Factory vehicle builders need a drive module that they can bolt under an automated guided vehicle (AGV) to carry, drive and steer it. It is a sprung, steerable module with two tyres side by side. The vehicles run two shifts indoors on dusty, mopped concrete, reverse often, and turn on the spot with a full load. They must stay put when power fails.

The vehicle's frame, supply and two motor drivers already exist. We are a machine and gear shop. Tooling for any one piece may cost €15,000 at most, and one fitter builds each module.

| Need | Target or limit |
|---|---|
| Load on the module | 1500 kg working, 2000 kg at most |
| Wheel torque, both together | 1200 N·m for a few seconds |
| Continuous pull | at least 2.5 kN |
| Speed | at least 50 m/min |
| Steering | at least ±100° at 35°/s, on the spot at 2000 kg |
| Supply | 48 V; one 3 kW traction driver, one 400 W steering driver |
| Vehicle's mounting face | 543 mm above the floor, unloaded; 12 M8 on a 320 mm circle |
| Opening in that face | 200 mm, with 100 mm free above it |
| Circle swept when steering | at most 600 mm |
| Ground clearance | at least 50 mm |
| Floor | 5 mm sills at 2000 kg and continuous pull; 15 mm height difference between the tyres |
| Surroundings | 5 to 40 °C, dust, mop water |
| Mass | at most 70 kg |
| Volume | 200 a year |
| Works cost | €5,000 |

## Design

**What the floor and the load ask**

2000 kg is 19.6 kN, or 9.8 kN a tyre. On 300 mm tyres, 1200 N·m is a pull of 8 kN, which needs a grip of 0.41. That pull acts 543 mm below the mounting face, so the tilting moment is 4.3 kN·m. The worst vehicle screw sees 4 × 4340 / (12 × 0.32) = 4.5 kN, which is modest for an M8 preloaded to about 17 kN. For cornering I allow 3 kN sideways.

**Four layout choices**

| Choice | Option | Result |
|---|---|---|
| Axle | Solid, both tyres locked | Turning on the spot scrubs: 0.6 × 19.6 kN × 134 mm = 1.6 kN·m. Loses |
| | One driven tyre, one free | The pull is off centre: 8 kN × 134 mm = 1.1 kN·m on the steering. Loses |
| | **Differential** | Only the tread's width scrubs: 0.6 × 19.6 kN × 81 mm / 4 = 240 N·m |
| Last gear stage | Before the differential | 600 N·m in each 14.6 mm half shaft gives 980 MPa. Loses |
| | **4:1 in each hub** | 150 N·m gives 245 MPa |
| Traction motor | Lying fore and aft | Gears and motor reach 381 mm from the axle, and the swept circle passes 760 mm. Loses |
| | **Upright, into the slewing ring** | Fits the circle, and uses the vehicle's opening |
| Springing | Axle on sliding columns | With bushes 150 mm apart, 1200 N·m of drive reaction loads them with 8 kN. Loses |
| | **Swing arm** | Pivot and shocks, 377 mm apart, take it with 3.2 kN |

**Fifty to one, in three steps**

A 48 V servo gives 10 N·m at about 2780 rpm. A planetary stage of 5:1, a bevel pair of 2.5:1 and the hubs' 4:1 make 50:1. That gives 55.6 rpm and 52 m/min. At 90 % efficiency, 10 × 50 × 0.9 = 450 N·m, or 3 kN of pull. The peak needs 26.7 N·m from the motor.

The usual winding takes 77 A for 10 N·m and turns at 3000 rpm. At the power plug's 200 A it would give only 26.0 N·m, or 1170 at the wheels. The motor is therefore ordered with 0.14 N·m per ampere. The peak then takes 26.7 / 0.14 = 191 A, and the driver's limit is set there. The speed falls as the torque per ampere rises, from 3000 to about 2780 rpm.

The crown wheel then carries 300 N·m at most and fits a housing that clears the floor by 65 mm. Both planetary stages use 18, 27 and 72 teeth, at module 1.25 above and 1.5 in the hubs. Gears are case-hardened 16MnCr5. The internal gears are broached in quenched and tempered 42CrMo4.

Each wheel runs on two 32908 taper roller bearings on a hollow spindle. At its 40 mm shoulder, with a 28 mm bore, 9.8 kN at a lever of 41 mm gives 84 MPa. The bore also lets oil reach the hub.

**Keeping both tyres down**

The frame rocks on two 25 mm pins along a fore-and-aft axis 454 mm high. A 15 mm difference over the 268 mm track needs 3.2°; the side plates meet the top plate at 5.0°. Peak pull over the pins' span of 264 mm adds 8 kN × 454 / 264 = 13.8 kN to the 9.8 kN that one pin already carries. The bush then sees about 47 MPa; a PTFE lining bears about 140 in slow movement.

The arm's pivot lies 191 mm behind the axle, and the shocks act 377 mm from the pivot. So 20 mm at the axle is 40 mm at the shocks, and each spring sees about a quarter of the load. Two 124 N/mm springs with 18 mm of preload hold from just under 9 kN to 27.8 kN at the tyres. 2000 kg takes 57 % of the stroke, and 73 % with the rated pull.

**Steering without a slip ring**

The 400 W servo gives 1.27 N·m. Through a bought 50:1 reducer and a 20-tooth pinion on the ring's 176 teeth, 1.27 × 50 × 8.8 × 0.9 = 500 N·m, against 240 N·m of scrub. The reducer then gives close to its rated 60 N·m. The speed is 3000 / 440 = 6.8 rpm, or 41°/s.

An inductive switch sees a steel flag at ±120°, and a stop screw meets the end of its groove about three degrees later. The motor's 100 mm cap stands in the ring's 200 mm bore and moves 34 mm back at full stroke without touching it. The leads pass round the cap with some slack and end in a potted junction on the steering axis, so that steering twists them more than it pulls them. The traction cores are three loose 10 mm² silicone leads, because single cores bend more easily than one thick cable.

**Pieces and how they are made**

| Pieces | Material | Process, and what it asks |
|---|---|---|
| Side plates, cross blocks, arm bars | S355 | Laser cut and welded; pin bores finished in line after welding |
| Tie bars | S355 | Sawn tube |
| Limit flags | S355 | Laser cut |
| Top plate | 7075 | Laser cut, milled; shallow pockets save mass |
| Rocking lugs | 7075 | Milled |
| Housing halves | A356 | Sand cast, milled; 2° draft, 3 mm fillets, split at mid-axle to admit the differential |
| Spindles, differential case, output carrier, hub screws; rocking, pivot and shock pins | 42CrMo4 | Turned |
| Hub carriers | 42CrMo4 | Milled |
| Barrel, hub rings | 42CrMo4 | Turned, broached through |
| Gears, half shafts, planet pins, cross pin | 16MnCr5 | Turned; teeth hobbed or milled; hardened, ground |
| Hubs, foot flange | 7075 | Turned |
| Rims, spacers | 6061 | Turned |
| Adapter | 6061 | Milled |
| Hub covers | 5052 | Laser cut |
| Gear thrust washers | Phosphor bronze | Laser cut |
| Pin washers | C45 | Turned |

The cost aim rules out milling the housing from solid, which turns most of two blocks into chips. The tooling limit rules out a die for it. Sand casting stays. The frame is flat plate for the same reason.

Slewing ring, motors, steering reducer, shocks, bearings, seals and tyres are bought. The tyres are vulcanised onto flanged rims.

**Building and servicing it**

1. The differential's gears slide in through the case's window, and the housing closes round it.
2. The housing drops between the welded arm's bars, and the spindles lock it there.
3. Pinion, barrel, carrier and adapter stack on top.
4. The frame is pinned under the top plate. The steering drive is screwed on before the slewing ring, which covers some of its screws.
5. Frame and arm are pinned together, the traction motor is lowered through the ring, and shocks, hubs and wheels follow.

A wheel comes off with eight screws and leaves the hub's oil shut in. The drain is in the housing, and filler and breather are at the adapter.

**Check against the brief**

| Target | Verdict |
|---|---|
| 2000 kg | To be tested: springs hold it (57 % of the stroke); fatigue of spindle (84 MPa before notch and drive torque) and arm bars (an estimated 260 MPa in a corner) has to be worked out; they and the tyres need a load test |
| 1200 N·m peak | To be tested: 26.7 N·m takes 191 A of the power plug's 200 A, if torque follows current and the driver gives it |
| Pull 2.5 kN | To be tested: 3.0 kN at the motor's rated torque, which needs a heat run at 40 °C |
| 50 m/min | To be tested: the stronger winding leaves an estimated 52 m/min |
| Steering | Range and speed met: ±120°, 41°/s; turning on the spot at 2000 kg to be tested |
| Supply | Open: one 2.9 kW and one 400 W servo, 48 V; the first takes 71 A in its leads and, at an assumed 90 % efficiency, 3.2 kW, so the buyer has to say whether the 3 kW driver gives that steadily, and 191 A for seconds |
| Mounting face | Met: 543 mm unloaded, 12 M8 on 320 mm; it sinks about 12 mm at 2000 kg |
| Opening | Met: the motor rises 12 mm past the face; plugs and cables, which lie loose, take about 60 mm |
| Swept circle | Met: about 510 of 600 mm, with the frame rocked to its stop |
| Clearance | Met: 65 mm against 50 |
| Floor | Sills to be tested: 5.4 mm of axle travel is left at rated pull, and a 5 mm sill uses nearly all of it, against the bumpers. Height difference met: 23 mm between tyres |
| Surroundings | To be tested; lip seals, O-rings, sealed ring |
| Hold without power | To be tested; spring-applied brake in the motor, its torque not yet specified |
| 70 kg | Missed: the pieces add up to about 80 kg |
| 200 a year | Not shown: no process needs casting dies or press tools, but machine hours and the one fitter's time have to be added up |
| €5,000 | Not costed; plate frame, sand castings and bought units serve it, but the sum is due before release |
| €15,000 tooling a piece | Open: broaches and tyre mould need quotes |
| Two shifts | Open: bearing and gear lives have to be calculated |

**What stays open**

- The extra 10 kg sits largely in solid steel plates and gears. Thinner arm bars would save some, but side force already brings them to an estimated 260 MPa. So the buyer has to say whether the vehicle can take 80 kg; if not, a lighter frame and slewing ring have to be worked out, at a higher cost.
- Peak pull forwards at 2000 kg uses practically the whole stroke: 19.6 + 8.0 = 27.6 of 27.8 kN. A sill met at that moment drives the shocks hard against their bumpers. Stiffer springs, for this and for sills at rated pull, have to be worked out before release.
- The hub suns see an estimated 1800 MPa of flank pressure at the peak, before load factors. The sum has to be redone with those and the number of peaks, and the gears widened if it fails; a life test then has to confirm them.
- The housing's split joint may open by a few hundredths of a millimetre under load, so a groove round the sump holds a silicone bead that can stretch. It needs a leak test at peak torque.
- The traction encoder's lead is short and bends tightly at full lock. It must be lengthened; the model doesn't have that yet.

**10 kg too heavy**

The model that follows still has its full 80 kg. That holds up release until the buyer accepts 80 kg or the frame and slewing ring are lighter.

design.py (build123d, millimetres) builds the pieces and their assembly, and ends with product, the parts list, where each made piece names the folder of its shop programs. Its other words: bodies: what moves as one, the first standing still; joins: how the copies of a body hold; joints: a tree, each at 0 in the pose drawn; stops: copies that meet at the end of a range; loops: pins that close a linkage; couples: gears, screws, belts and cables; springs: their two ends; cables: drawn only; order: each copy with the way it comes from, and how far; show: about six seconds of the product at work; stands: false if it is held, hung or bolted down; mounted: what a wall, door or bench holds; part_of: the larger machine; in_place: wound, tied or threaded where it sits; carries: the load of its use; yearly: how many are made in a year; spec: the ratings, loads, sizes and flows of such a product; drives: what moves each axis. Part 1 of 3:

FILE: design.py
"""Sprung twin-tyre steerable AGV drive module: 2.9 kW traction through a differential, 400 W steering."""
from math import acos, asin, atan, atan2, cos, degrees, hypot, pi, radians, sin, tan

from build123d import *


# ---------------------------------------------------------------- axes; x back, y across, z up from the floor
HEIGHT, TYRE_D = 543, 300
AXLE_Z = TYRE_D / 2
ROCK_Z = 454
PIVOT = (191, 217)
UPPER_EYE = (-174, 466)
LOWER_EYE = (-189, 168)
STEER_RANGE, SWING_RANGE = 120, 6
EDGE = 0.5  # lead-in chamfer
BREAK = 0.4  # of the cut edges that a hand meets
RUN = 0.05  # play of a pin in its bore
PILOT_PLAY = 0.2  # of the wheel's large pilots
END_PLAY = 0.3  # at each thrust face of the welded frame and arm
TIGHT = 0.04  # interference of a press fit
PIN_TIGHT = 0.03  # of a pin in a reamed hole
HUB_PIN_TIGHT = 0.05  # H7/x6, of the hub's overhung planet pins
CUP_TIGHT = 0.08  # of a bearing cup in the aluminium hub, which grows away from it when warm
SEAT, SLIP = 0.01, 0.02  # k6 seat of a turning cone, g6 seat of one that is set by a nut
SHIM = 0.5  # DIN 988, chosen at assembly
CLEAR = {3: 3.4, 4: 4.5, 5: 5.5, 6: 6.6, 8: 9}
SINK = {3: 6.72, 5: 11.2, 8: 17.92}
PITCH = {3: 0.5, 4: 0.7, 5: 0.8, 6: 1, 8: 1.25, 10: 1, 27: 1.5, 30: 1.5}  # fine from M10 up

# ---------------------------------------------------------------- slewing ring and top plate
STEER_MODULE, RING_TEETH, STEER_PINION_TEETH = 2, 176, 20
RING_FACE = (508, 538)
RING_SPIGOT_D, RING_BORE, RACE_D, RING_GAP, INNER_RING_TOP = 340, 200, 270, 2, 537
BALL_D, BALLS, BALL_Z = 16, 36, 522
CHASSIS_PCD, RING_PCD, RING_SCREWS, RING_SCREW_SEAT = 320, 230, 12, 524
PLATE_D, PLATE_T, PLATE_Z = 352, 10, 494
PLATE_TOP = PLATE_Z + PLATE_T
PLATE_EAR = [(130, 106), (190, 88, 40), (234, 52, 30)]
STEER_X = STEER_MODULE * (RING_TEETH + STEER_PINION_TEETH) / 2
SWITCH_R, SWITCH_ANGLE, SWITCH_LENGTH = 166, 56, 36
FLAG_LENGTH, FLAG_W, FLAG_T, FLAG_SCREW_Y = 24, 10, 3, 7
FLAG_ANGLE = STEER_RANGE + 3.5  # the flag covers the switch from the end of the range to well past the stop
STOP_R, STOP_GROOVE_W, STOP_GROOVE_DEPTH, STOP_SWEEP = 152, 16, 7, 122.5
PLATE_POCKET_W, PLATE_POCKET_SWEEP, BORE_ROUND = 28, 112, 5  # the bore's lower edge is rounded for the cables
SEAT_POCKET_W, SEAT_POCKET_SWEEP, SEAT_POCKET_TURNS = 22, 9, [*range(30, 180, 30), *range(210, 360, 30)]  # between the ring's screws
NIPPLE_ANGLE, NIPPLE_THREAD = -8, 6
EARTH_AT = (100, 121)

# ---------------------------------------------------------------- steering drive: 60 mm servo frame
SERVO_60, SERVO_60_SPIGOT, SERVO_60_PCD, SERVO_60_SHAFT = 60, 50, 70, 14
KEY_W, KEY_RISE, KEYWAY_DEPTH = 5, 2, 2.3  # DIN 6885
STEER_MOTOR_Z, STEER_MOTOR_LENGTH, STEER_MOTOR_FLANGE = 373, 94, 7
STEER_REDUCER_RATIO, REDUCER_SHAFT_D, REDUCER_FLANGE_T = 50, 20, 12
REDUCER_KEY_W, REDUCER_KEY_RISE, REDUCER_KEYWAY_DEPTH = 6, 2.5, 2.8  # DIN 6885
STEER_PINION_Z, STEER_SHAFT_TOP, STEER_PINION_TIGHT = 505, 535, 0.02

# ---------------------------------------------------------------- rocking frame
SIDE_Y, SIDE_T, SIDE_TOP, NOSE_R, FOOT_R = 77.8, 15, 486, 20, 33
SOLE, SOLE_CORNER = 21, 8  # under the pivot
WINDOW, WINDOW_CORNERS = (-58, 60, 449), (6, 12)  # the sill stays clear of the motor's gland; the rear corner lies behind the traction cores
BEAM_BOTTOM, HEEL_TOP = 411, 473
BLOCK_T, BLOCK_X, BLOCK_TOP, BLOCK_BOTTOM = 20, 100, 18, 30
BLOCK_HOLE_D, BLOCK_HOLES = 20, [(side * y, -3) for side in (-1, 1) for y in (33, 60)]
LUG_T, LUG_R, LUG_SCREW_Y, LUG_DOWEL_Y, DOWEL_D = 20, 34, 24, 9, 6
ROCK_PIN_D, ROCK_HEAD_D, ROCK_BUSH_D, BUSH_FLANGE = 25, 54, 28, 1.5
LUG_X = BLOCK_X + BLOCK_T + BUSH_FLANGE + END_PLAY
DOWEL_SLOT = (DOWEL_D + 1, DOWEL_D + RUN)  # it lies along the line between two dowels, so that both go in
ROCK_STOP_Y = SIDE_Y + SIDE_T - BREAK
ROCK_RANGE = degrees(asin((PLATE_Z - ROCK_Z) / hypot(ROCK_STOP_Y, SIDE_TOP - ROCK_Z)) - atan2(SIDE_TOP - ROCK_Z, ROCK_STOP_Y))

# ---------------------------------------------------------------- swing arm, pins and shocks
ARM_Y, ARM_T, ARM_NOSE_R, ARM_TAIL_R, ARM_LOBE_R, ARM_BEND_R, ARM_TOP = 61, 15, 19, 22, 53, 30, 219
LIGHTENING_D, LIGHTENING_HOLES = 20, [(-95, 183), (-66, 188), *[(58 + 30 * k, 196 + 6.5 * k) for k in range(3)]]
HAUNCH, HAUNCH_R, HAUNCH_START = (77, 179), 85, 336  # the rear half's lower edge, behind the tyre
TIE_D, TIE_WALL, TIES = 18, 2, [(-120, 180), (146, 211)]
PIVOT_D, PIVOT_HEAD_D, PIVOT_BUSH_D = 20, 30, 23
SHOCK_PIN_D, SHOCK_HEAD_D, HEAD_T = 18, 21, 2.5
PIN_WASHER_D, PIN_WASHER_T, LOCK_WASHER_T, PIN_THREAD = 27, 3, 2, 18
SPACER_D, SHOCK_Y, EYE_D, EYE_W, SLEEVE_W = 40, 42, 36, 28, 38
SHOCK_LENGTH = hypot(UPPER_EYE[0] - LOWER_EYE[0], UPPER_EYE[1] - LOWER_EYE[1])
SHOCK_LEAN = degrees(atan2(UPPER_EYE[0] - LOWER_EYE[0], UPPER_EYE[1] - LOWER_EYE[1]))
TUBE_D, TUBE_END, ROD_D, CUP_D, CUP_TOP, CUP_FLOOR = 40, 205, 16, 75, 179, 262
SPRING_D, SPRING_WIRE, SPRING_TOP, SPRING_COILS = 66, 11, 100, 7

# ---------------------------------------------------------------- axle; stations from the middle outward
HOUSING_R, HOUSING_FLANGE_R, HOUSING_FLANGE_T, HOUSING_ROOM_R, HOUSING_ROOM = 69, 72, 14, 64, 46
HOUSING_Y, HOUSING_LEAD_IN = ARM_Y - RUN, 1  # it slides in between the arm's bars
HOUSING_LUG_R, HOUSING_LUG_D, HOUSING_LUG_T, HOUSING_LUG_ANGLES = 76, 18, 12, (48, 115, 180, 245, 312)
NECK_D, NECK_BORE, NECK_TOP = 100, 66, 80
NECK_DOWEL_R = 41.5
HOUSING_DOWELS = [(68, NECK_DOWEL_R), (68, -NECK_DOWEL_R)]
SEALANT_R, SEALANT_W, SEALANT_DEPTH = (HOUSING_ROOM_R + HOUSING_FLANGE_R) / 2, 3, 1  # a groove in the split face, for a bead that can stretch
SEALANT_ENDS = (HOUSING_LUG_ANGLES[0], HOUSING_LUG_ANGLES[-1])  # round the sump, from the first bolt to the last
PLUG_D, PLUG_THREAD, PLUG_Y, DRAIN = 10, 8, 24, (-50, 62)  # the drain's height over the axle, and its face
SPINDLE_SPIGOT_D, SPINDLE_PCD, SPINDLE_SCREWS, SPINDLE_FLANGE_T, SHAFT_WAY_D = 72, 88, 8, 6, 28
O_RING, O_RING_Y, O_RING_GROOVE = (68, 2), 54, (68.9, 2.7)  # squeezed 22 %
CASE_BEARING, PINION_BEARING, HUB_BEARING = (35, 62, 18, 14), (30, 55, 17, 13), (40, 62, 15, 12)  # 32007, 32006, 32908
CASE_BEARING_Y, HUB_BEARING_Y, HUB_RIB = 43, 93, 5
HUB_SEAL, INPUT_SEAL = (50, 65, 8), (28, 40, 7)  # DIN 3760
HUB_BEARING_END = HUB_BEARING_Y + 2 * HUB_BEARING[2] + HUB_RIB
FLUTES, FLUTE_W, FLUTE_DEPTH, FLUTE_PLAY = 15, 4.2, 3, 0.06  # the spindle's spline, and the room at each flank

# ---------------------------------------------------------------- bevel gears: module, teeth, mate's teeth, face, profile shift
BEVEL_PRESSURE, BEVEL_BACKLASH = 22.5, 0.12
BEVEL_PINION, CROWN = (4, 12, 30, 17, 0.3), (4, 30, 12, 17, -0.3)
SPIDER, SIDE_GEAR = (3.5, 10, 16, 11, 0.2), (3.5, 16, 10, 11, -0.2)
SPIDER_ROOT_R = 1.05  # takes a 2 mm ball mill
CASE_D, CASE_ROOM, CASE_WINDOW, CASE_CORNER, CASE_WALL = 80, 26, 32, 8.5, 6
CROWN_SEAT, CROWN_BACK, CROWN_BACK_D, CROWN_BORE, CROWN_PCD, CROWN_SCREWS = 33, 38, 96, 46, 62, 8
THRUST_T, THRUST_D, THRUST_PILOT_D, SPIDER_WASHER_D = 1, 46, 26, 28
CROSS_PIN_D, LOCK_R, LOCK_DIMPLE, LOCK_SCREW_LENGTH = 12, 35.5, 1.5, 25
SHAFT_MODULE, SHAFT_TEETH, HALF_SHAFT_D, HALF_SHAFT, SHAFT_JOURNAL = 0.8, 21, 14.6, (6.5, 159.5), (44, 58)

# ---------------------------------------------------------------- planetary reducer; heights over the axle
GEAR_MODULE, ANNULUS_TEETH, SUN_TEETH, PLANETS, BACKLASH = 1.25, 72, 18, 3, 0.08
PLANET_TEETH = (ANNULUS_TEETH - SUN_TEETH) // 2
PLANET_ORBIT = GEAR_MODULE * (SUN_TEETH + PLANET_TEETH) / 2
PLANET_W, NEEDLE, PLANET_SHANK_D, PLANET_WASHER_T = 16, (12, 18), 11, 1
CARRIER_FACES, CARRIER_CORNER, CARRIER_HUB_D = (131.5, 139), 12, 32
PLANET_Z = CARRIER_FACES[1] + PLANET_WASHER_T
PINION_BACK, PINION_SHOULDER, PINION_WAIST_D, PINION_HOLE = 63, 108, 21, (14, 60)
PINION_MODULE, PINION_TEETH, PINION_SPLINE = 1, 24, (120, 138.5)
FOOT_RIB = 3
PINION_TOP_BEARING = NECK_TOP + FOOT_RIB + PINION_BEARING[2]
FOOT_D, FOOT_TOP, FOOT_SPIGOT_D, FOOT_PCD, FOOT_SCREW_SEAT = 140, 98, 98, 81, 91
BARREL_D, BARREL_TOP, BARREL_PCD, BARREL_SCREWS, BARREL_SCREW_SEAT = 122, 156, 108, 6, 175
BARREL_ROOM_D, BARREL_ROOM = 116, (106, 138)
BARREL_POCKET_W, BARREL_POCKET_SWEEP, BARREL_POCKET_DEPTH, BARREL_POCKET_TURNS = 7.5, 38, 14, range(0, 360, 360 // BARREL_SCREWS)
ADAPTER_W, ADAPTER_CORNER, ADAPTER_Z, MOTOR_Z = 133, 5, 151, 193
ADAPTER_ROOM_D, ADAPTER_WEB_Z, SEAL_BOSS_D, SEAL_BOSS_Z, SEAL_WAY_D = 96, 170, 48, 165, 34
SEAL_Z = BARREL_SCREW_SEAT - INPUT_SEAL[2]
AIR_ROOM_D, AIR_ROOM_TOP = (58, 93), 184.5  # a ring groove over the oil, which takes up its growth when hot
REGISTER_FLOOR, CLAMP_ROOM_D = 187.5, 52
ADAPTER_POCKET_SWEEP, ADAPTER_POCKET_DEPTH, ADAPTER_POCKET_TURNS = 34, 28, BARREL_POCKET_TURNS[1:]  # none where the breather stands
VENT_D, VENT_Z, VENT_THREAD, BARREL_DOWEL_R = 6, 180.5, 10, 54
MOTOR_W, MOTOR_SPIGOT_D, MOTOR_SPIGOT, MOTOR_PCD, MOTOR_SHAFT_D, MOTOR_SHAFT = 130, 110, 5, 145, 22, 23  # 130 mm servo frame
MOTOR_FLANGE_T, MOTOR_FINS_TOP, MOTOR_BODY, MOTOR_LENGTH, MOTOR_SOCKET_Z, FIN_PITCH = 13, 100, 132, 188, 120, 4.5
CLAMP_D, CLAMP_Z, CLAMP_SEAT, CLAMP_SCREW_X, CLAMP_SCREW_Z, SLIT_Z = 48, 177, 6, 17, 182, 174
MOTOR_KEY_W, MOTOR_KEY_RISE = 6, 2.5  # DIN 6885
SLIT_W = MOTOR_KEY_W + 0.1  # the clamp's slit is also the keyway

# ---------------------------------------------------------------- wheels; stations from the middle outward
TRACK, TYRE_W, TREAD_PITCHES, TREAD_DEPTH, RIB_W = 268, 81, 36, 6, 17
RIM_D, RIM_W, RIM_LIP_D, RIM_DISH_D, WEB = 240, 84, 206, 197, (143, 151)
RIM_FLANGE_T, RIM_BED_D, RIM_WELL_D, RIM_RELIEF_D = 4, 234, 212, 224
RIM_WELL_FILLET, RIM_RELIEF_FILLET = 4, 3  # where the rim flexes at each turn
HUB_START, HUB_END, HUB_PILOT_D, HUB_FLANGE_D, HUB_FLANGE_T = 84, 160, 154, 194, 11
WHEEL_PCD, WHEEL_SCREWS, WHEEL_TURNS = 176, 8, (-37.5, 52.5)
COVER_D, COVER_T, COVER_PCD, COVER_SCREWS = 152, 2, 125, 6
HUB_WALL, HUB_ROOM_D, HUB_SCALLOP_R, HUB_SCALLOP_AT = (120, 126.5), 98, 26, 104
HUB_POCKET_R, HUB_POCKET_W, HUB_POCKET_SWEEP, HUB_POCKET_DEPTH, HUB_POCKET_TURNS = 68, 11, 30, 22, range(0, 360, 360 // COVER_SCREWS)

# ---------------------------------------------------------------- hub gears: the reducer's tooth counts, on a fixed carrier
HUB_MODULE, HUB_CAGE, HUB_SHANK_D = 1.5, (16, 22), 15
HUB_ORBIT = HUB_MODULE * (SUN_TEETH + PLANET_TEETH) / 2
HUB_CARRIER_FACES, HUB_CARRIER_CORNER = (HUB_BEARING_END, 140.5), 13.5
HUB_PLANET_Y = HUB_CARRIER_FACES[1] + PLANET_WASHER_T
HUB_RING_D, RING_LOBE_R, RING_LOBE_BLEND = 119, 6, 4.5
HUB_SCREW_D, HUB_SCREW_LENGTH, HUB_SCREW_SEAT, HUB_SCREW_HEAD, HUB_SCREW_KEY = 27, 12, 135, (44, 5.2), 19


# ================================================================ sketch helpers
def polar(r, angle):
    return r * cos(radians(angle)), r * sin(radians(angle))


def circle_of(pcd, count, start=0):
    return [polar(pcd / 2, start + 360 * k / count) for k in range(count)]


def outline(points):
    """A closed outline; a third number rounds that corner."""
    with BuildSketch() as sketch:
        with BuildLine():
            Polyline(*[p[:2] for p in points], close=True)
        make_face()
        for p in points:
            if len(p) > 2:
                fillet(sketch.vertices().sort_by_distance((*p[:2], 0))[0], p[2])
    return sketch.sketch


def chamfered(profile):
    """The corners of a turned profile: (r, z), (r, z, chamfer) or (r, z, 0, radius)."""
    points = []
    for before, p, after in zip(profile[-1:] + profile[:-1], profile, profile[1:] + profile[:1]):
        if len(p) == 3:
            points += [tuple(Vector(*p[:2]) + (Vector(*q[:2]) - Vector(*p[:2])).normalized() * p[2])[:2] for q in (before, after)]
        else:
            points.append((*p[:2], *p[3:]))
    return points


def half_section(profile):
    return Plane.XZ * outline(chamfered(profile))


def sleeve(bore, outside, start, end, edge=EDGE):
    corner = (edge,) if edge else ()
    return [(bore / 2, start, *corner), (outside / 2, start, *corner), (outside / 2, end, *corner), (bore / 2, end, *corner)]


def turned(profile):
    with BuildPart() as part:
        revolve(half_section(profile), Axis.Z)
    return part.part


def drill_depth(size, thread):
    """Full-diameter depth of the tap drill under a blind thread."""
    return thread + 2 * PITCH[size]


def blind_hole(d, depth):
    """A drilled hole with its 140 degree point, from z = 0 down."""
    return turned([(0, 0), (d / 2, 0), (d / 2, -depth), (0, -depth - d / 2 * tan(radians(20)))])


def pin_bore(d, length):
    """A through bore with a lead-in at each end, from z = 0 up."""
    return turned([(0, 0), (d / 2 + EDGE, 0), (d / 2, EDGE), (d / 2, length - EDGE), (d / 2 + EDGE, length), (0, length)])


def tapped_hole(size, thread):
    core, depth = (size - PITCH[size]) / 2, drill_depth(size, thread)
    return turned([(0, 0), (size / 2, 0), (size / 2, -thread), (core, -thread), (core, -depth), (0, -depth - core * tan(radians(20)))])


def at_height(z, points, down=False):
    return [Location((x, y, z), (180 * down, 0, 0)) for x, y in points]


def involute_flank(module, teeth, root, tip, thinning, steps=2):
    """Radius and half angle of a 20 degree tooth, from root to tip."""
    pitch, pressure = module * teeth / 2, radians(20)
    base = pitch * cos(pressure)
    start = max(root, base)

    def half_angle(r):
        roll = acos(min(base / r, 1))
        return degrees((pi * module / 2 - thinning) / (2 * pitch) + tan(pressure) - pressure - tan(roll) + roll)

    flank = [(r, half_angle(r)) for r in (start + (tip - start) * k / steps for k in range(steps + 1))]
    return ([(root, flank[0][1])] if root < base else []) + flank


def gear_outline(module, teeth, root, tip, thinning):
    """Spur teeth with one tooth on +x."""
    flank = involute_flank(module, teeth, root, tip, thinning)
    step, edges = 360 / teeth, []
    for middle in (step * k for k in range(teeth)):
        left, right = [[polar(r, middle + side * a) for r, a in flank] for side in (-1, 1)]
        arcs = [left[-3:], right[-3:], (left[-1], polar(tip, middle), right[-1]),
                (right[0], polar(root, middle + step / 2), polar(root, middle + step - flank[0][1]))]
        edges += [Edge.make_three_point_arc(*arc) for arc in arcs] + [Edge.make_line(*side[:2]) for side in (left, right) if len(side) > 3]
    with BuildSketch() as sketch:
        add(Face(Wire(edges)))
    return sketch.sketch


def tip_r(module, teeth):
    return module * (teeth / 2 + 1)


def root_r(module, teeth):
    return module * (teeth / 2 - 1.25)


def tooth_gaps(module, teeth, z):
    """What a hob takes out of a blank."""
    with BuildSketch() as sketch:
        Circle(tip_r(module, teeth) + 1)
        add(gear_outline(module, teeth, root_r(module, teeth), tip_r(module, teeth) + 0.1, BACKLASH), mode=Mode.SUBTRACT)
    return Plane.XY.offset(z) * sketch.sketch


def inner_teeth(module, teeth):
    """Module, teeth, minor radius, major radius and thinning of a broached internal gear or spline."""
    return module, teeth, module * (teeth / 2 - 1), module * (teeth / 2 + 1.2), -BACKLASH / 2


ANNULUS, HUB_ANNULUS = inner_teeth(GEAR_MODULE, ANNULUS_TEETH), inner_teeth(HUB_MODULE, ANNULUS_TEETH)
SHAFT_SPLINE, CARRIER_SPLINE = inner_teeth(SHAFT_MODULE, SHAFT_TEETH), inner_teeth(PINION_MODULE, PINION_TEETH)


def spur_gear(blank, module, teeth, start, end):
    with BuildPart() as part:
        revolve(half_section(blank), Axis.Z)
        extrude(tooth_gaps(module, teeth, start), end - start, dir=(0, 0, 1), mode=Mode.SUBTRACT)
    return part.part


def planet_pin(track_d, shank_d, shank_length, tight=PIN_TIGHT):
    """The carrier's face is on z = 0; the head keeps the planet on."""
    shank, head, under = (shank_d + tight) / 2, track_d / 2 + 4, PLANET_WASHER_T + PLANET_W + 0.2
    return [(0, -shank_length), (shank, -shank_length, EDGE), (shank, 0), (track_d / 2, 0), (track_d / 2, under), (head, under), (head, under + 1.5, EDGE), (0, under + 1.5)]


def carrier_outline(orbit, corner):
    with BuildSketch() as sketch:
        RegularPolygon(orbit, PLANETS)
        offset(amount=corner)
    return sketch.sketch


def arc_slot(r, middle, sweep, width):
    with BuildSketch() as sketch:
        SlotArc(Edge.make_three_point_arc(*[polar(r, middle + side * sweep / 2) for side in (-1, 0, 1)]), width)
    return sketch.sketch


def dowel_slots(centres, turn):
    with BuildSketch() as sketch:
        with Locations(*centres):
            SlotOverall(*DOWEL_SLOT, rotation=turn)
    return sketch.sketch


def pitch_cone(gear):
    """Pitch angle (radians) and outer cone distance of a bevel gear."""
    module, teeth, mate, _, _ = gear
    return atan2(teeth, mate), module * hypot(teeth, mate) / 2


def addendum(gear):
    return gear[0] * (0.9 + gear[4])


def dedendum(gear):
    return gear[0] * (1.2 - gear[4])


def cone_point(gear, height, toe=False):
    """Radius and distance from the apex of a point on the back or front cone, height over the pitch cone at the heel."""
    angle, reach = pitch_cone(gear)
    scale = 1 - gear[3] / reach if toe else 1
    return scale * (reach * sin(angle) + height * cos(angle)), scale * (reach * cos(angle) - height * sin(angle))


def gap_flank(gear, steps=6):
    """One flank of the gap on +x, a spherical involute, as directions from the apex, from the root to just over the tip."""
    module, teeth, _, _, shift = gear
    angle, reach = pitch_cone(gear)
    pressure = radians(BEVEL_PRESSURE)
    base = asin(sin(angle) * cos(pressure))

    def unrolled(cone):
        roll = acos(min(cos(cone) / cos(base), 1))
        return roll / sin(base) - atan(tan(roll) / sin(base))

    half_gap = (module * (pi / 2 - 2 * shift * tan(pressure)) + BEVEL_BACKLASH) / (module * teeth)
    root, tip = angle - atan(dedendum(gear) / reach), angle + atan((addendum(gear) + 0.5) / reach)
    flank = []
    for cone in (root + (tip - root) * k / steps for k in range(steps + 1)):
        turn = half_gap + unrolled(cone) - unrolled(angle)
        flank.append(Vector(sin(cone) * cos(turn), sin(cone) * sin(turn), cos(cone)))
    return flank


def bevel_gaps(gear, root_radius=0):
    """All tooth gaps of a straight bevel gear whose apex is the origin."""
    angle, reach = pitch_cone(gear)
    line, sections = Vector(sin(angle), 0, cos(angle)), []
    for distance in (reach - gear[3] - 1, reach + 2):
        flank = [v * (distance / v.dot(line)) for v in gap_flank(gear)]
        other = [Vector(p.X, -p.Y, p.Z) for p in flank]
        above = (flank[-1] + other[-1]) / 2 + Vector(cos(angle), 0, -sin(angle)) * distance / 10
        section = Face(Wire([Edge.make_spline(flank), Edge.make_line(flank[-1], above), Edge.make_line(above, other[-1]),
                             Edge.make_spline(other[::-1]), Edge.make_line(other[0], flank[0])]))
        if root_radius:
            section = section.fillet_2d(root_radius, [section.vertices().sort_by_distance(corner)[0] for corner in (flank[0], other[0])])
        sections.append(section.outer_wire())
    gap = Solid.make_loft(sections, ruled=True)
    return [Rot(0, 0, 360 * k / gear[1]) * gap for k in range(gear[1])]


def tooth_rim(gear):
    """Blank corners round the teeth: under the toe, toe tip, heel tip, under the heel."""
    low, high = -dedendum(gear) - 0.6, addendum(gear)
    return [cone_point(gear, low, True), cone_point(gear, high, True), cone_point(gear, high), cone_point(gear, low)]


# ================================================================ top plate and rocking frame
RING_HOLES = circle_of(RING_PCD, RING_SCREWS, 15)
STEER_HOLES = circle_of(SERVO_60_PCD, 4, 45)
REDUCER_HOLES = [(STEER_X + x, y) for x, y in STEER_HOLES]
LUG_HOLES = [(end * (LUG_X + LUG_T / 2), side * LUG_SCREW_Y) for end in (-1, 1) for side in (-1, 1)]
LUG_DOWELS = [(end * (LUG_X + LUG_T / 2), side * LUG_DOWEL_Y) for end in (-1, 1) for side in (-1, 1)]
SWITCH_HOLES = [polar(SWITCH_R, side * SWITCH_ANGLE) for side in (1, -1)]
FLAG_TURNS, FLAG_HOLES = [SWITCH_ANGLE + side * FLAG_ANGLE for side in (1, -1)], [(0, side * FLAG_SCREW_Y) for side in (-1, 1)]
FLAG_THREADS = [tuple(Vector(SWITCH_R, y).rotate(Axis.Z, turn))[:2] for turn in FLAG_TURNS for _, y in FLAG_HOLES]


def plate_outline():
    with BuildSketch() as sketch:
        Circle(PLATE_D / 2)
        add(outline(PLATE_EAR + [(x, -y, *r) for x, y, *r in PLATE_EAR[::-1]]))
    return sketch.sketch


def stop_groove():
    """The stop screw meets its ends; between them it is widened to save weight."""
    with BuildSketch() as sketch:
        add(arc_slot(STOP_R, 180, 2 * STOP_SWEEP, STOP_GROOVE_W))
        add(arc_slot(STOP_R + (PLATE_POCKET_W - STOP_GROOVE_W) / 2, 180, 2 * PLATE_POCKET_SWEEP, PLATE_POCKET_W))
    return sketch.sketch


def seat_pocket():
    return arc_slot((RING_BORE + RACE_D) / 4, 0, SEAT_POCKET_SWEEP, SEAT_POCKET_W)


def make_top_plate():
    with BuildPart() as part:
        extrude(plate_outline(), PLATE_T)
        chamfer(part.edges().filter_by(Plane.XY), BREAK)
        with Locations((0, 0, PLATE_T)):
            CounterSinkHole(RING_BORE / 2, RING_BORE / 2 + BREAK, counter_sink_angle=90)
        fillet(part.edges(Select.LAST).filter_by(GeomType.CIRCLE).sort_by(Axis.Z)[0], BORE_ROUND)
        for pocket in (stop_groove(), *[Rot(0, 0, turn) * seat_pocket() for turn in SEAT_POCKET_TURNS]):
            extrude(Plane.XY.offset(PLATE_T) * pocket, STOP_GROOVE_DEPTH, dir=(0, 0, -1), mode=Mode.SUBTRACT)
        with Locations((STEER_X, 0)):
            Hole(SERVO_60_SPIGOT / 2)
        with Locations(*RING_HOLES, *SWITCH_HOLES):
            Hole(8 / 2)
        with Locations(*LUG_DOWELS, EARTH_AT):
            Hole(DOWEL_D / 2)
        for size, points in ((5, REDUCER_HOLES), (8, LUG_HOLES)):
            with Locations(*at_height(PLATE_T, points)):
                CounterSinkHole(CLEAR[size] / 2, SINK[size] / 2, counter_sink_angle=90)
    return part.part


def make_limit_flag():
    with BuildPart() as part:
        Box(FLAG_W, FLAG_LENGTH, FLAG_T, align=(Align.CENTER, Align.CENTER, Align.MIN))
        with Locations(*at_height(FLAG_T, FLAG_HOLES)):
            CounterSinkHole(CLEAR[3] / 2, SINK[3] / 2, counter_sink_angle=90)
    return part.part


LUG_TOP, LUG_THREAD, DOWEL_DEPTH = PLATE_Z - ROCK_Z, 17, 11


def lug_outline():
    with BuildSketch() as sketch:
        Circle(LUG_R)
        Rectangle(2 * LUG_R, LUG_TOP, align=(Align.CENTER, Align.MIN))
    return sketch.sketch


def make_rocking_lug():
    with BuildPart() as part:
        extrude(lug_outline(), LUG_T)
        add(pin_bore(ROCK_BUSH_D, LUG_T), mode=Mode.SUBTRACT)
        top = Location((0, LUG_TOP, LUG_T / 2), (-90, 0, 0))
        for places, hole in (((-LUG_SCREW_Y, LUG_SCREW_Y), tapped_hole(8, LUG_THREAD)), ((-LUG_DOWEL_Y,), blind_hole(DOWEL_D, DOWEL_DEPTH))):
            with Locations(*[top * Pos(x, 0) for x in places]):
                add(hole, mode=Mode.SUBTRACT)
        extrude(top * dowel_slots([(LUG_DOWEL_Y, 0)], 0), DOWEL_DEPTH, dir=(0, -1, 0), mode=Mode.SUBTRACT)
    return part.part


def block_outline():
    half = [(SIDE_Y, BLOCK_TOP), (SIDE_Y, -BLOCK_BOTTOM + 10), (30, -BLOCK_BOTTOM, 60)]
    crest = [(20, BLOCK_TOP + 10, 30), (50, BLOCK_TOP, 30)]
    return outline(crest + half + [(-x, y, *r) for x, y, *r in (crest + half)[::-1]])


def make_cross_block():
    with BuildPart() as part:
        extrude(block_outline(), BLOCK_T, dir=(0, 0, 1))
        add(pin_bore(ROCK_PIN_D, BLOCK_T), mode=Mode.SUBTRACT)
        with Locations(*BLOCK_HOLES):
            Hole(BLOCK_HOLE_D / 2)
    return part.part


SIDE_BORES = [(UPPER_EYE, SHOCK_PIN_D), (PIVOT, PIVOT_D)]


def side_outline():
    """In the side view, with the floor under the axle as origin."""
    (x, z), (front, back, sill) = UPPER_EYE, WINDOW
    heel, toe = [tuple(Vector(PIVOT) + Vector(polar(FOOT_R, a)))[:2] for a in (-10, 200)]
    with BuildSketch() as sketch:
        with BuildLine():
            Polyline((x, SIDE_TOP), (front, SIDE_TOP), (front, sill), (back, sill), (back, HEEL_TOP), (132, HEEL_TOP))
            ThreePointArc((132, HEEL_TOP), (165, 464), (188, 440))
            ThreePointArc((188, 440), (227, 328), heel)
            ThreePointArc(heel, (PIVOT[0], PIVOT[1] - SOLE), toe)
            ThreePointArc(toe, (147, 236), (140, 268))
            ThreePointArc((140, 268), (116, 339), (72, 391))
            ThreePointArc((72, 391), (43, 406), (10, BEAM_BOTTOM))
            Line((10, BEAM_BOTTOM), (-108, BEAM_BOTTOM))
            ThreePointArc((-108, BEAM_BOTTOM), (-135, 418), (-155, 439))
            ThreePointArc((-155, 439), (-160, 444), (-167, z - NOSE_R))
            Line((-167, z - NOSE_R), (x, z - NOSE_R))
            ThreePointArc((x, z - NOSE_R), (x - NOSE_R, z), (x, SIDE_TOP))
        make_face()
        for corner, r in zip(((front, sill), (back, sill), heel), (*WINDOW_CORNERS, SOLE_CORNER)):
            fillet(sketch.vertices().sort_by_distance((*corner, 0))[0], r)
    return sketch.sketch


def make_side_plate():
    with BuildPart() as part:
        extrude(side_outline(), SIDE_T, dir=(0, 0, 1))
        chamfer(part.edges().filter_by(Plane.XY), BREAK)
        for centre, d in SIDE_BORES:
            with Locations(centre):
                add(pin_bore(d, SIDE_T), mode=Mode.SUBTRACT)
    return part.part


def headed_pin(d, head_d, length, seat=0):
    """Head under z = 0, shank upward. The seat is pressed into the first plate, so that the pin neither turns nor frets."""
    start = [((d + TIGHT) / 2, 0), ((d + TIGHT) / 2, seat - 1), ((d - RUN) / 2, seat)] if seat else [((d - RUN) / 2, 0)]
    return [(0, -HEAD_T), (head_d / 2, -HEAD_T, EDGE), (head_d / 2, 0), *start, ((d - RUN) / 2, length, 1), (0, length)]


ROCK_GROOVE_D, ROCK_GROOVE_W, CIRCLIP_T = 23.9, 1.3, 1.2  # DIN 471 25x1.2, behind the cross block
CIRCLIP_GAP, ROCK_COLLAR, ROCK_HOLE = 1, 2, (12, 40)  # the gap keeps the frame's thrust off the circlip
ROCK_GROOVE_Z = LUG_X + LUG_T + END_PLAY - BLOCK_X + CIRCLIP_GAP + ROCK_GROOVE_W / 2
ROCK_PIN = headed_pin(ROCK_PIN_D, ROCK_HEAD_D, ROCK_GROOVE_Z + ROCK_GROOVE_W / 2 + ROCK_COLLAR)
ROCK_PIN[4:4] = [((ROCK_PIN_D - RUN) / 2, ROCK_GROOVE_Z - ROCK_GROOVE_W / 2), (ROCK_GROOVE_D / 2, ROCK_GROOVE_Z - ROCK_GROOVE_W / 2),
                 (ROCK_GROOVE_D / 2, ROCK_GROOVE_Z + ROCK_GROOVE_W / 2), ((ROCK_PIN_D - RUN) / 2, ROCK_GROOVE_Z + ROCK_GROOVE_W / 2)]
FRAME_W, ARM_W = 2 * (SIDE_Y + SIDE_T), 2 * (ARM_Y + ARM_T)
PIVOT_PIN = headed_pin(PIVOT_D, PIVOT_HEAD_D, FRAME_W + END_PLAY, SIDE_T)  # the washer seats on the pin's end, and doesn't draw the plates together
UPPER_PIN = headed_pin(SHOCK_PIN_D, SHOCK_HEAD_D, FRAME_W + END_PLAY, SIDE_T)
LOWER_PIN = headed_pin(SHOCK_PIN_D, SHOCK_HEAD_D, ARM_W + END_PLAY, ARM_T)


def make_rocking_pin():
    with BuildPart() as part:
        revolve(half_section(ROCK_PIN), Axis.Z)
        with Locations((0, 0, ROCK_PIN[-1][1])):
            add(blind_hole(*ROCK_HOLE), mode=Mode.SUBTRACT)
    return part.part


def tapped_pin(profile):
    with BuildPart() as part:
        revolve(half_section(profile), Axis.Z)
        with Locations((0, 0, profile[-1][1])):
            add(tapped_hole(8, PIN_THREAD), mode=Mode.SUBTRACT)
    return part.part


def make_pivot_pin():
    return tapped_pin(PIVOT_PIN)


def make_upper_pin():
    return tapped_pin(UPPER_PIN)


def make_lower_pin():
    return tapped_pin(LOWER_PIN)


SPACER_BORE = SHOCK_PIN_D + 0.5
PIN_WASHER = sleeve(8.5, PIN_WASHER_D, 0, PIN_WASHER_T, 0.3)
LONG_SPACER = sleeve(SPACER_BORE, SPACER_D, (SLEEVE_W + END_PLAY) / 2 - SHOCK_Y, SHOCK_Y - (SLEEVE_W + END_PLAY) / 2)
SHORT_SPACER = sleeve(SPACER_BORE, SPACER_D, 0, SIDE_Y - SHOCK_Y - SLEEVE_W / 2 - END_PLAY)


def make_pin_washer():
    return turned(PIN_WASHER)


def make_long_spacer():
    return turned(LONG_SPACER)


def make_short_spacer():
    return turned(SHORT_SPACER)


# ================================================================ swing arm and axle
SPINDLE_HOLES = circle_of(SPINDLE_PCD, SPINDLE_SCREWS)
ARM_HOLES = [(y, AXLE_Z + x) for x, y in SPINDLE_HOLES]
ARM_BORES = [(LOWER_EYE, SHOCK_PIN_D), (PIVOT, PIVOT_BUSH_D)]


def arm_outline():
    """In the side view, with the floor under the axle as origin."""
    def on(centre, r, angle):
        return tuple(Vector(centre) + Vector(polar(r, angle)))[:2]

    axle, bends = (0, AXLE_Z), [(-50, ARM_TOP - 6), (-66, 165), HAUNCH]
    nose, tail = [on(LOWER_EYE, ARM_NOSE_R, a) for a in (101, 190, 277)], [on(PIVOT, ARM_TAIL_R, a) for a in (277, 10, 96)]
    lobe = [on(axle, ARM_LOBE_R, a) for a in (197, 270, HAUNCH_START)]
    with BuildSketch() as sketch:
        with BuildLine():
            ThreePointArc(*nose)
            Polyline(nose[2], bends[1], lobe[0])
            ThreePointArc(*lobe)
            Polyline(lobe[2], bends[2], tail[0])
            ThreePointArc(*tail)
            Polyline(tail[2], bends[0], nose[0])
        make_face()
        for corner, r in zip(bends, (ARM_BEND_R, ARM_BEND_R, HAUNCH_R)):
            fillet(sketch.vertices().sort_by_distance((*corner, 0))[0], r)
    return sketch.sketch


def make_arm_bar():
    with BuildPart() as part:
        extrude(arm_outline(), ARM_T, dir=(0, 0, 1))
        chamfer(part.edges().filter_by(Plane.XY), BREAK)
        for centre, d in ARM_BORES:
            with Locations(centre):
                add(pin_bore(d, ARM_T), mode=Mode.SUBTRACT)
        with Locations((0, AXLE_Z)):
            add(pin_bore(SPINDLE_SPIGOT_D, ARM_T), mode=Mode.SUBTRACT)
        with Locations(*ARM_HOLES):
            Hole(CLEAR[8] / 2)
        with Locations(*LIGHTENING_HOLES):
            Hole(LIGHTENING_D / 2)
    return part.part


def make_tie_bar():
    with BuildPart() as part:
        Cylinder(TIE_D / 2, 2 * ARM_Y)
        Hole(TIE_D / 2 - TIE_WALL)
    return part.part


HOUSING_LUGS = [polar(HOUSING_LUG_R, a) for a in HOUSING_LUG_ANGLES]
FOOT_HOLES = circle_of(FOOT_PCD, 4, 45)
NECK_HOLES = [(y, z) for y, z in FOOT_HOLES if z > 0]
NECK_THREAD, NECK_BORE_END, HOUSING_DOWEL_DEPTH = 16, 53, 9
DRAFT, CAST_FILLET, BOLT_SPOT_D, PLUG_SPOT_D = 2, 3, 18, 17


def housing_skin(plugs):
    """Outside of one housing half as cast: split face on z = 0, neck toward +x."""
    with BuildPart() as part:
        with BuildSketch(Plane.XZ):
            with BuildLine():
                Polyline((ARM_LOBE_R, HOUSING_Y - 2), (ARM_LOBE_R - 0.1, HOUSING_Y), (0, HOUSING_Y), (0, 0), (HOUSING_R + 0.5, 0))
                Spline((HOUSING_R + 0.5, 0), (HOUSING_R - 1, 28), (63.5, 45), (ARM_LOBE_R, HOUSING_Y - 2), tangents=[(-1, 25), (-4, 4)])
            make_face()
        revolve(axis=Axis.Z)
        with BuildSketch(Plane.YZ.offset(NECK_TOP)):
            Circle(NECK_D / 2)
            split(bisect_by=Plane.XZ, keep=Keep.BOTTOM)
        extrude(amount=-NECK_TOP)
        fillet(part.edges(Select.NEW).filter_by(lambda e: e.center().Z > 1), CAST_FILLET)
        for height, face in plugs:
            with BuildSketch(Plane((height, -face - 3, 0), x_dir=(1, 0, 0), z_dir=(0, *polar(-1, -DRAFT)))):
                add(outline([(-PLUG_D - 2, 0), (PLUG_D + 2, 0), (PLUG_D + 1, PLUG_Y + PLUG_D + 1, PLUG_D), (-PLUG_D - 1, PLUG_Y + PLUG_D + 1, PLUG_D)]))
            extrude(amount=face, dir=(0, 1, 0))
            fillet(part.edges(Select.NEW).filter_by(lambda e: e.center().Z > 1), CAST_FILLET)
        with BuildSketch():
            Circle(HOUSING_FLANGE_R)
            for angle in HOUSING_LUG_ANGLES:
                with Locations(polar(HOUSING_LUG_R - 6, angle)):
                    SlotCenterToCenter(12, HOUSING_LUG_D, rotation=angle)
            fillet(vertices().filter_by(lambda v: abs(hypot(v.X, v.Y) - HOUSING_FLANGE_R) < 0.01 and v.X < NECK_TOP - 10), CAST_FILLET)
        extrude(amount=HOUSING_FLANGE_T, taper=DRAFT)
        revolve(half_section([(0, HOUSING_FLANGE_T), (HOUSING_FLANGE_R - 0.6, HOUSING_FLANGE_T), (HOUSING_R - 1, HOUSING_FLANGE_T + 5), (0, HOUSING_FLANGE_T + 5)]), Axis.Z)
    return part.part


def housing_room():
    with BuildPart() as part:
        with BuildSketch(Plane.XZ):
            with BuildLine():
                Polyline((HOUSING_ROOM_R - 11, HOUSING_ROOM), (0, HOUSING_ROOM), (0, 0), (HOUSING_ROOM_R, 0), (HOUSING_ROOM_R - 1, 27))
                ThreePointArc((HOUSING_ROOM_R - 1, 27), (60.5, 38), (HOUSING_ROOM_R - 11, HOUSING_ROOM))
            make_face()
        revolve(axis=Axis.Z)
    return part.part


def housing_half(plugs, tapped):
    with BuildPart() as part:
        add(housing_skin(plugs))
        add(housing_room(), mode=Mode.SUBTRACT)
        add(pin_bore(SPINDLE_SPIGOT_D, HOUSING_Y), mode=Mode.SUBTRACT)
        revolve(half_section([(ARM_LOBE_R - HOUSING_LEAD_IN, HOUSING_Y), (ARM_LOBE_R + EDGE, HOUSING_Y), (ARM_LOBE_R + EDGE, HOUSING_Y - HOUSING_LEAD_IN - EDGE)]),
                Axis.Z, mode=Mode.SUBTRACT)
        with BuildSketch(Plane.YZ):
            Circle(NECK_BORE / 2)
        extrude(amount=NECK_TOP, mode=Mode.SUBTRACT)
        with BuildSketch(Plane.XY.offset(HOUSING_Y)):
            with Locations(*SPINDLE_HOLES):
                Circle(8 / 2)
        extrude(amount=HOUSING_ROOM - HOUSING_Y - 1, mode=Mode.SUBTRACT)
        with Locations(*HOUSING_LUGS):
            Hole((6 if tapped else CLEAR[6]) / 2, HOUSING_FLANGE_T + 5)
        if tapped:
            extrude(arc_slot(SEALANT_R, sum(SEALANT_ENDS) / 2, SEALANT_ENDS[1] - SEALANT_ENDS[0], SEALANT_W), SEALANT_DEPTH, dir=(0, 0, 1), mode=Mode.SUBTRACT)
        else:
            with Locations(*at_height(HOUSING_LUG_T, HOUSING_LUGS)):
                Cylinder(BOLT_SPOT_D / 2, HOUSING_Y, align=(Align.CENTER, Align.CENTER, Align.MIN), mode=Mode.SUBTRACT)
            extrude(dowel_slots(HOUSING_DOWELS[1:], 90), HOUSING_DOWEL_DEPTH, dir=(0, 0, 1), mode=Mode.SUBTRACT)
        with Locations(*at_height(0, HOUSING_DOWELS if tapped else HOUSING_DOWELS[:1], down=True)):
            add(blind_hole(DOWEL_D, HOUSING_DOWEL_DEPTH), mode=Mode.SUBTRACT)
        with Locations(*[Location((NECK_TOP, y, z), (0, 90, 0)) for y, z in NECK_HOLES]):
            add(tapped_hole(8, NECK_THREAD), mode=Mode.SUBTRACT)
        with Locations(Location((NECK_TOP, 0, NECK_DOWEL_R), (0, 90, 0))):
            add(blind_hole(DOWEL_D, HOUSING_DOWEL_DEPTH), mode=Mode.SUBTRACT)
        for height, face in plugs:
            with Locations(Location((height, -face - 4, PLUG_Y), (90, 0, 0))):
                CounterBoreHole(PLUG_D / 2, PLUG_SPOT_D / 2, 4, face - 20)
    return part.part


def make_near_housing():
    return housing_half([DRAIN], tapped=False)


def make_far_housing():
    return housing_half([], tapped=True)


SPINDLE_FLANGE = (ARM_Y + ARM_T, ARM_Y + ARM_T + SPINDLE_FLANGE_T)
SPINDLE_END, SPINDLE_THREAD, FLUTE_START = HUB_SCREW_SEAT - 0.5, HUB_SCREW_SEAT - HUB_SCREW_LENGTH - 2, HUB_BEARING_END - 0.5
SPINDLE_GROOVE = (O_RING_Y - O_RING_GROOVE[1] / 2, O_RING_Y + O_RING_GROOVE[1] / 2)
SPIGOT_R, JOURNAL_R, CUP_SEAT = (SPINDLE_SPIGOT_D - RUN) / 2, (HUB_BEARING[0] - SLIP) / 2, CASE_BEARING_Y + CASE_BEARING[2] + SHIM
SPINDLE = [(CASE_BEARING[1] / 2, HOUSING_ROOM, EDGE), (SPIGOT_R, HOUSING_ROOM, 1), (SPIGOT_R, SPINDLE_GROOVE[0]), (O_RING_GROOVE[0] / 2, SPINDLE_GROOVE[0]),
           (O_RING_GROOVE[0] / 2, SPINDLE_GROOVE[1]), (SPIGOT_R, SPINDLE_GROOVE[1]), (SPIGOT_R, SPINDLE_FLANGE[0]), (ARM_LOBE_R, SPINDLE_FLANGE[0], EDGE),
           (ARM_LOBE_R, SPINDLE_FLANGE[1], EDGE), (HUB_SEAL[0] / 2, SPINDLE_FLANGE[1], 0, 2), (HUB_SEAL[0] / 2, HUB_BEARING_Y, 1), (JOURNAL_R, HUB_BEARING_Y),
           (JOURNAL_R, SPINDLE_END, EDGE), (HUB_SCREW_D / 2, SPINDLE_END), (HUB_SCREW_D / 2, SPINDLE_THREAD), (SHAFT_WAY_D / 2, SPINDLE_THREAD), (SHAFT_WAY_D / 2, 90),
           (CASE_BEARING[1] / 2 - 2, 73), (CASE_BEARING[1] / 2 - 2, CUP_SEAT), (CASE_BEARING[1] / 2, CUP_SEAT)]


def fluted_bore():
    """The hub carrier centres on the spindle's journal, and its ribs have room in the flutes."""
    with BuildSketch() as sketch:
        Circle(JOURNAL_R + SLIP)
        with PolarLocations(JOURNAL_R, FLUTES):
            SlotOverall(2 * (FLUTE_DEPTH - FLUTE_PLAY), FLUTE_W - 2 * FLUTE_PLAY, mode=Mode.SUBTRACT)
    return sketch.sketch


def make_spindle():
    with BuildPart() as part:
        revolve(half_section(SPINDLE), Axis.Z)
        with BuildSketch(Plane.XY.offset(FLUTE_START)):
            with PolarLocations(JOURNAL_R, FLUTES):
                SlotOverall(2 * FLUTE_DEPTH, FLUTE_W)
        extrude(amount=SPINDLE_END - FLUTE_START, mode=Mode.SUBTRACT)
        with Locations(*at_height(SPINDLE_FLANGE[1], SPINDLE_HOLES)):
            Hole(CLEAR[8] / 2)
    return part.part


# ================================================================ differential
SPLINE_R = tip_r(SHAFT_MODULE, SHAFT_TEETH)
CASE_BORE, CASE_END, CASE_SEAT_R = 2 * (SPLINE_R + RUN), CASE_BEARING_Y + CASE_BEARING[2] - 1, (CASE_BEARING[0] + SEAT) / 2


def trunnion(way, wall):
    """End wall and bearing seat at one end of the case."""
    return [(r, way * z, *c) for r, z, *c in [
        (CASE_D / 2 - 0.01, wall, EDGE), (21, wall, 0, 2), (21, CASE_BEARING_Y, EDGE), (CASE_SEAT_R, CASE_BEARING_Y), (CASE_SEAT_R, CASE_END, EDGE), (CASE_BORE / 2, CASE_END, 1)]]


CASE = trunnion(1, CROWN_SEAT) + trunnion(-1, CASE_ROOM + CASE_WALL)[::-1]
CROWN_HOLES, CROWN_DOWELS, CROWN_THREAD = circle_of(CROWN_PCD, CROWN_SCREWS, 180 / CROWN_SCREWS), circle_of(CROWN_PCD, 2, 90), 8.5
LOCK_TIP = CROSS_PIN_D / 2 - LOCK_DIMPLE
LOCK_THREAD = CASE_ROOM + CASE_WALL - LOCK_TIP + 1


def case_window():
    """Right through the case: the gears slide in by it, oil washes through it, and its flats take their thrust."""
    with BuildSketch() as sketch:
        RectangleRounded(2 * CASE_WINDOW, 2 * CASE_ROOM, CASE_CORNER)
    return sketch.sketch


def make_differential_case():
    with BuildPart() as part:
        revolve(half_section(CASE), Axis.Z)
        extrude(Plane.XZ * case_window(), CASE_D / 2, both=True, mode=Mode.SUBTRACT)
        with Locations(Rot(0, 90, 0)):
            Hole(CROSS_PIN_D / 2)
        with Locations(*at_height(CROWN_SEAT, CROWN_HOLES)):
            add(tapped_hole(6, CROWN_THREAD), mode=Mode.SUBTRACT)
        with Locations(*at_height(CROWN_SEAT, CROWN_DOWELS)):
            add(blind_hole(DOWEL_D, HOUSING_DOWEL_DEPTH), mode=Mode.SUBTRACT)
        with Locations(*at_height(-CASE_ROOM - CASE_WALL, [(LOCK_R, 0)], down=True)):
            add(tapped_hole(4, LOCK_THREAD), mode=Mode.SUBTRACT)
    return part.part

CROWN_BLANK = [(CASE_D / 2, tooth_rim(CROWN)[0][1], EDGE), *tooth_rim(CROWN), (CROWN_BACK_D / 2, CROWN_BACK - 3), (CROWN_BACK_D / 2, CROWN_BACK, EDGE),
               (CROWN_BORE / 2, CROWN_BACK, EDGE), (CROWN_BORE / 2, CROWN_SEAT, EDGE), (CASE_D / 2, CROWN_SEAT)]
SIDE_BACK, SPIDER_BACK = CASE_ROOM - THRUST_T - 0.1, CASE_WINDOW - THRUST_T - 0.1
SIDE_END, SPIDER_BORE = CASE_ROOM - 0.3, CROSS_PIN_D + 0.05
SIDE_BLANK = [(SHAFT_SPLINE[2], tooth_rim(SIDE_GEAR)[0][1], EDGE), *tooth_rim(SIDE_GEAR), (THRUST_D / 2, SIDE_BACK), (THRUST_PILOT_D / 2, SIDE_BACK),
              (THRUST_PILOT_D / 2, SIDE_END), (SHAFT_SPLINE[2], SIDE_END, EDGE)]
SPIDER_BLANK = [(SPIDER_BORE / 2, tooth_rim(SPIDER)[0][1], EDGE), *tooth_rim(SPIDER), (tooth_rim(SPIDER)[3][0], SPIDER_BACK), (SPIDER_BORE / 2, SPIDER_BACK)]
PINION_SEAT_R, PINION_RELIEF = (PINION_BEARING[0] + SEAT) / 2, (PINION_TOP_BEARING - 2, PINION_TOP_BEARING + 1)
PINION_BLANK = [(0, tooth_rim(BEVEL_PINION)[0][1]), *tooth_rim(BEVEL_PINION), (19, PINION_BACK), (PINION_SEAT_R, PINION_BACK), (PINION_SEAT_R, PINION_RELIEF[0]),
                (PINION_BEARING[0] / 2 - 1.2, PINION_RELIEF[0]), (PINION_BEARING[0] / 2 - 1.2, PINION_RELIEF[1]), (PINION_BEARING[0] / 2, PINION_RELIEF[1]),
                (PINION_BEARING[0] / 2, PINION_SHOULDER, 1), (PINION_WAIST_D / 2, PINION_SHOULDER), (PINION_WAIST_D / 2, PINION_SPLINE[0]),
                (tip_r(PINION_MODULE, PINION_TEETH), PINION_SPLINE[0]), (tip_r(PINION_MODULE, PINION_TEETH), PINION_SPLINE[1], EDGE), (0, PINION_SPLINE[1])]
CROSS_PIN = [(0, 0.5 - CASE_D / 2), ((CROSS_PIN_D - SLIP) / 2, 0.5 - CASE_D / 2, EDGE), ((CROSS_PIN_D - SLIP) / 2, CASE_D / 2 - 0.5, EDGE), (0, CASE_D / 2 - 0.5)]


def make_crown_wheel():
    """Screws and dowels pass through its web, well inside the teeth. Its ground recess centres it, and the dowels stand in radial slots."""
    with BuildPart() as part:
        revolve(half_section(CROWN_BLANK), Axis.Z)
        add(bevel_gaps(CROWN), mode=Mode.SUBTRACT)
        with Locations(*at_height(CROWN_BACK, CROWN_HOLES)):
            Hole(CLEAR[6] / 2)
        extrude(dowel_slots(CROWN_DOWELS, 90), CROWN_BACK, dir=(0, 0, 1), mode=Mode.SUBTRACT)
    return part.part


def make_bevel_pinion():
    with BuildPart() as part:
        add(spur_gear(PINION_BLANK, PINION_MODULE, PINION_TEETH, *PINION_SPLINE))
        add(bevel_gaps(BEVEL_PINION), mode=Mode.SUBTRACT)
        with Locations(*at_height(PINION_BLANK[0][1], [(0, 0)], down=True)):
            add(blind_hole(*PINION_HOLE), mode=Mode.SUBTRACT)
    return part.part


def make_side_gear():
    with BuildPart() as part:
        revolve(half_section(SIDE_BLANK), Axis.Z)
        add(bevel_gaps(SIDE_GEAR), mode=Mode.SUBTRACT)
        extrude(gear_outline(*SHAFT_SPLINE), SIDE_END, dir=(0, 0, 1), mode=Mode.SUBTRACT)
    return part.part


def make_spider_gear():
    with BuildPart() as part:
        revolve(half_section(SPIDER_BLANK), Axis.Z)
        add(bevel_gaps(SPIDER, SPIDER_ROOT_R), mode=Mode.SUBTRACT)
    return part.part


def make_cross_pin():
    """A set screw stands in its dimple."""
    with BuildPart() as part:
        revolve(half_section(CROSS_PIN), Axis.Z)
        with BuildSketch(Plane.XZ.offset(LOCK_TIP)):
            with Locations((0, LOCK_R)):
                Circle(CLEAR[4] / 2)
        extrude(amount=LOCK_DIMPLE, mode=Mode.SUBTRACT)
    return part.part


THRUST_WASHER = sleeve(THRUST_PILOT_D + 0.4, THRUST_D, 0, THRUST_T, 0)
SPIDER_WASHER = sleeve(CROSS_PIN_D + 0.4, SPIDER_WASHER_D, 0, THRUST_T, 0)


def make_thrust_washer():
    return turned(THRUST_WASHER)


def make_spider_washer():
    return turned(SPIDER_WASHER)


HUB_SUN_R, HUB_SUN_END = tip_r(HUB_MODULE, SUN_TEETH), HUB_PLANET_Y + PLANET_W
SHAFT_WAISTS = [[(SPLINE_R, start), (HALF_SHAFT_D / 2, start + 4), (HALF_SHAFT_D / 2, end - 4), (SPLINE_R, end)]
                for start, end in ((CASE_ROOM, SHAFT_JOURNAL[0]), (SHAFT_JOURNAL[1], HUB_PLANET_Y - 1))]
HALF_SHAFT_BLANK = [(0, HALF_SHAFT[0]), (SPLINE_R, HALF_SHAFT[0], EDGE), *SHAFT_WAISTS[0], *SHAFT_WAISTS[1], (SPLINE_R, HUB_PLANET_Y), (HUB_SUN_R, HUB_PLANET_Y, EDGE),
                    (HUB_SUN_R, HUB_SUN_END, EDGE), (5, HUB_SUN_END), (5, HALF_SHAFT[1], EDGE), (0, HALF_SHAFT[1])]


def make_half_shaft():
    """Splined in the side gear, borne in the case, and at its outer end the hub's floating sun."""
    with BuildPart() as part:
        add(spur_gear(HALF_SHAFT_BLANK, HUB_MODULE, SUN_TEETH, HUB_PLANET_Y, HUB_SUN_END))
        extrude(tooth_gaps(SHAFT_MODULE, SHAFT_TEETH, 0), SHAFT_WAISTS[0][1][1], dir=(0, 0, 1), mode=Mode.SUBTRACT)
    return part.part


# ================================================================ hub gears
WHEEL_HOLES, COVER_HOLES, HUB_PLANET_HOLES = circle_of(WHEEL_PCD, WHEEL_SCREWS), circle_of(COVER_PCD, COVER_SCREWS), circle_of(2 * HUB_ORBIT, PLANETS)
HUB_PLANET = sleeve(HUB_CAGE[1], 2 * tip_r(HUB_MODULE, PLANET_TEETH), 0, PLANET_W)
HUB_PLANET_PIN = planet_pin(HUB_CAGE[0], HUB_SHANK_D, HUB_CARRIER_FACES[1] - HUB_CARRIER_FACES[0], HUB_PIN_TIGHT)
HUB_RECESS_D, HUB_RING_TURN = HUB_SCREW_HEAD[0] + 1, 180 / ANNULUS_TEETH
HUB_SCREW_RELIEF = (HUB_SCREW_D - 2.3, 2.5)
HUB_SCREW = [(HUB_SCREW_KEY / 2, -HUB_SCREW_LENGTH), (HUB_SCREW_D / 2, -HUB_SCREW_LENGTH, 1), (HUB_SCREW_D / 2, -HUB_SCREW_RELIEF[1]), (HUB_SCREW_RELIEF[0] / 2, -HUB_SCREW_RELIEF[1]),
             (HUB_SCREW_RELIEF[0] / 2, 0), (HUB_SCREW_HEAD[0] / 2, 0), (HUB_SCREW_HEAD[0] / 2, HUB_SCREW_HEAD[1], EDGE), (HUB_SCREW_KEY / 2, HUB_SCREW_HEAD[1], EDGE)]


def make_hub_planet():
    return spur_gear(HUB_PLANET, HUB_MODULE, PLANET_TEETH, 0, PLANET_W)


def make_hub_planet_pin():
    return turned(HUB_PLANET_PIN)


def make_hub_carrier():
    low, top = HUB_CARRIER_FACES
    with BuildPart() as part:
        extrude(Plane.XY.offset(low) * carrier_outline(HUB_ORBIT, HUB_CARRIER_CORNER), top - low)
        extrude(fluted_bore(), top, dir=(0, 0, 1), mode=Mode.SUBTRACT)
        with Locations((0, 0, top)):
            Hole(HUB_RECESS_D / 2, top - HUB_SCREW_SEAT)
        with Locations(*at_height(top, HUB_PLANET_HOLES)):
            Hole(HUB_SHANK_D / 2)
    return part.part
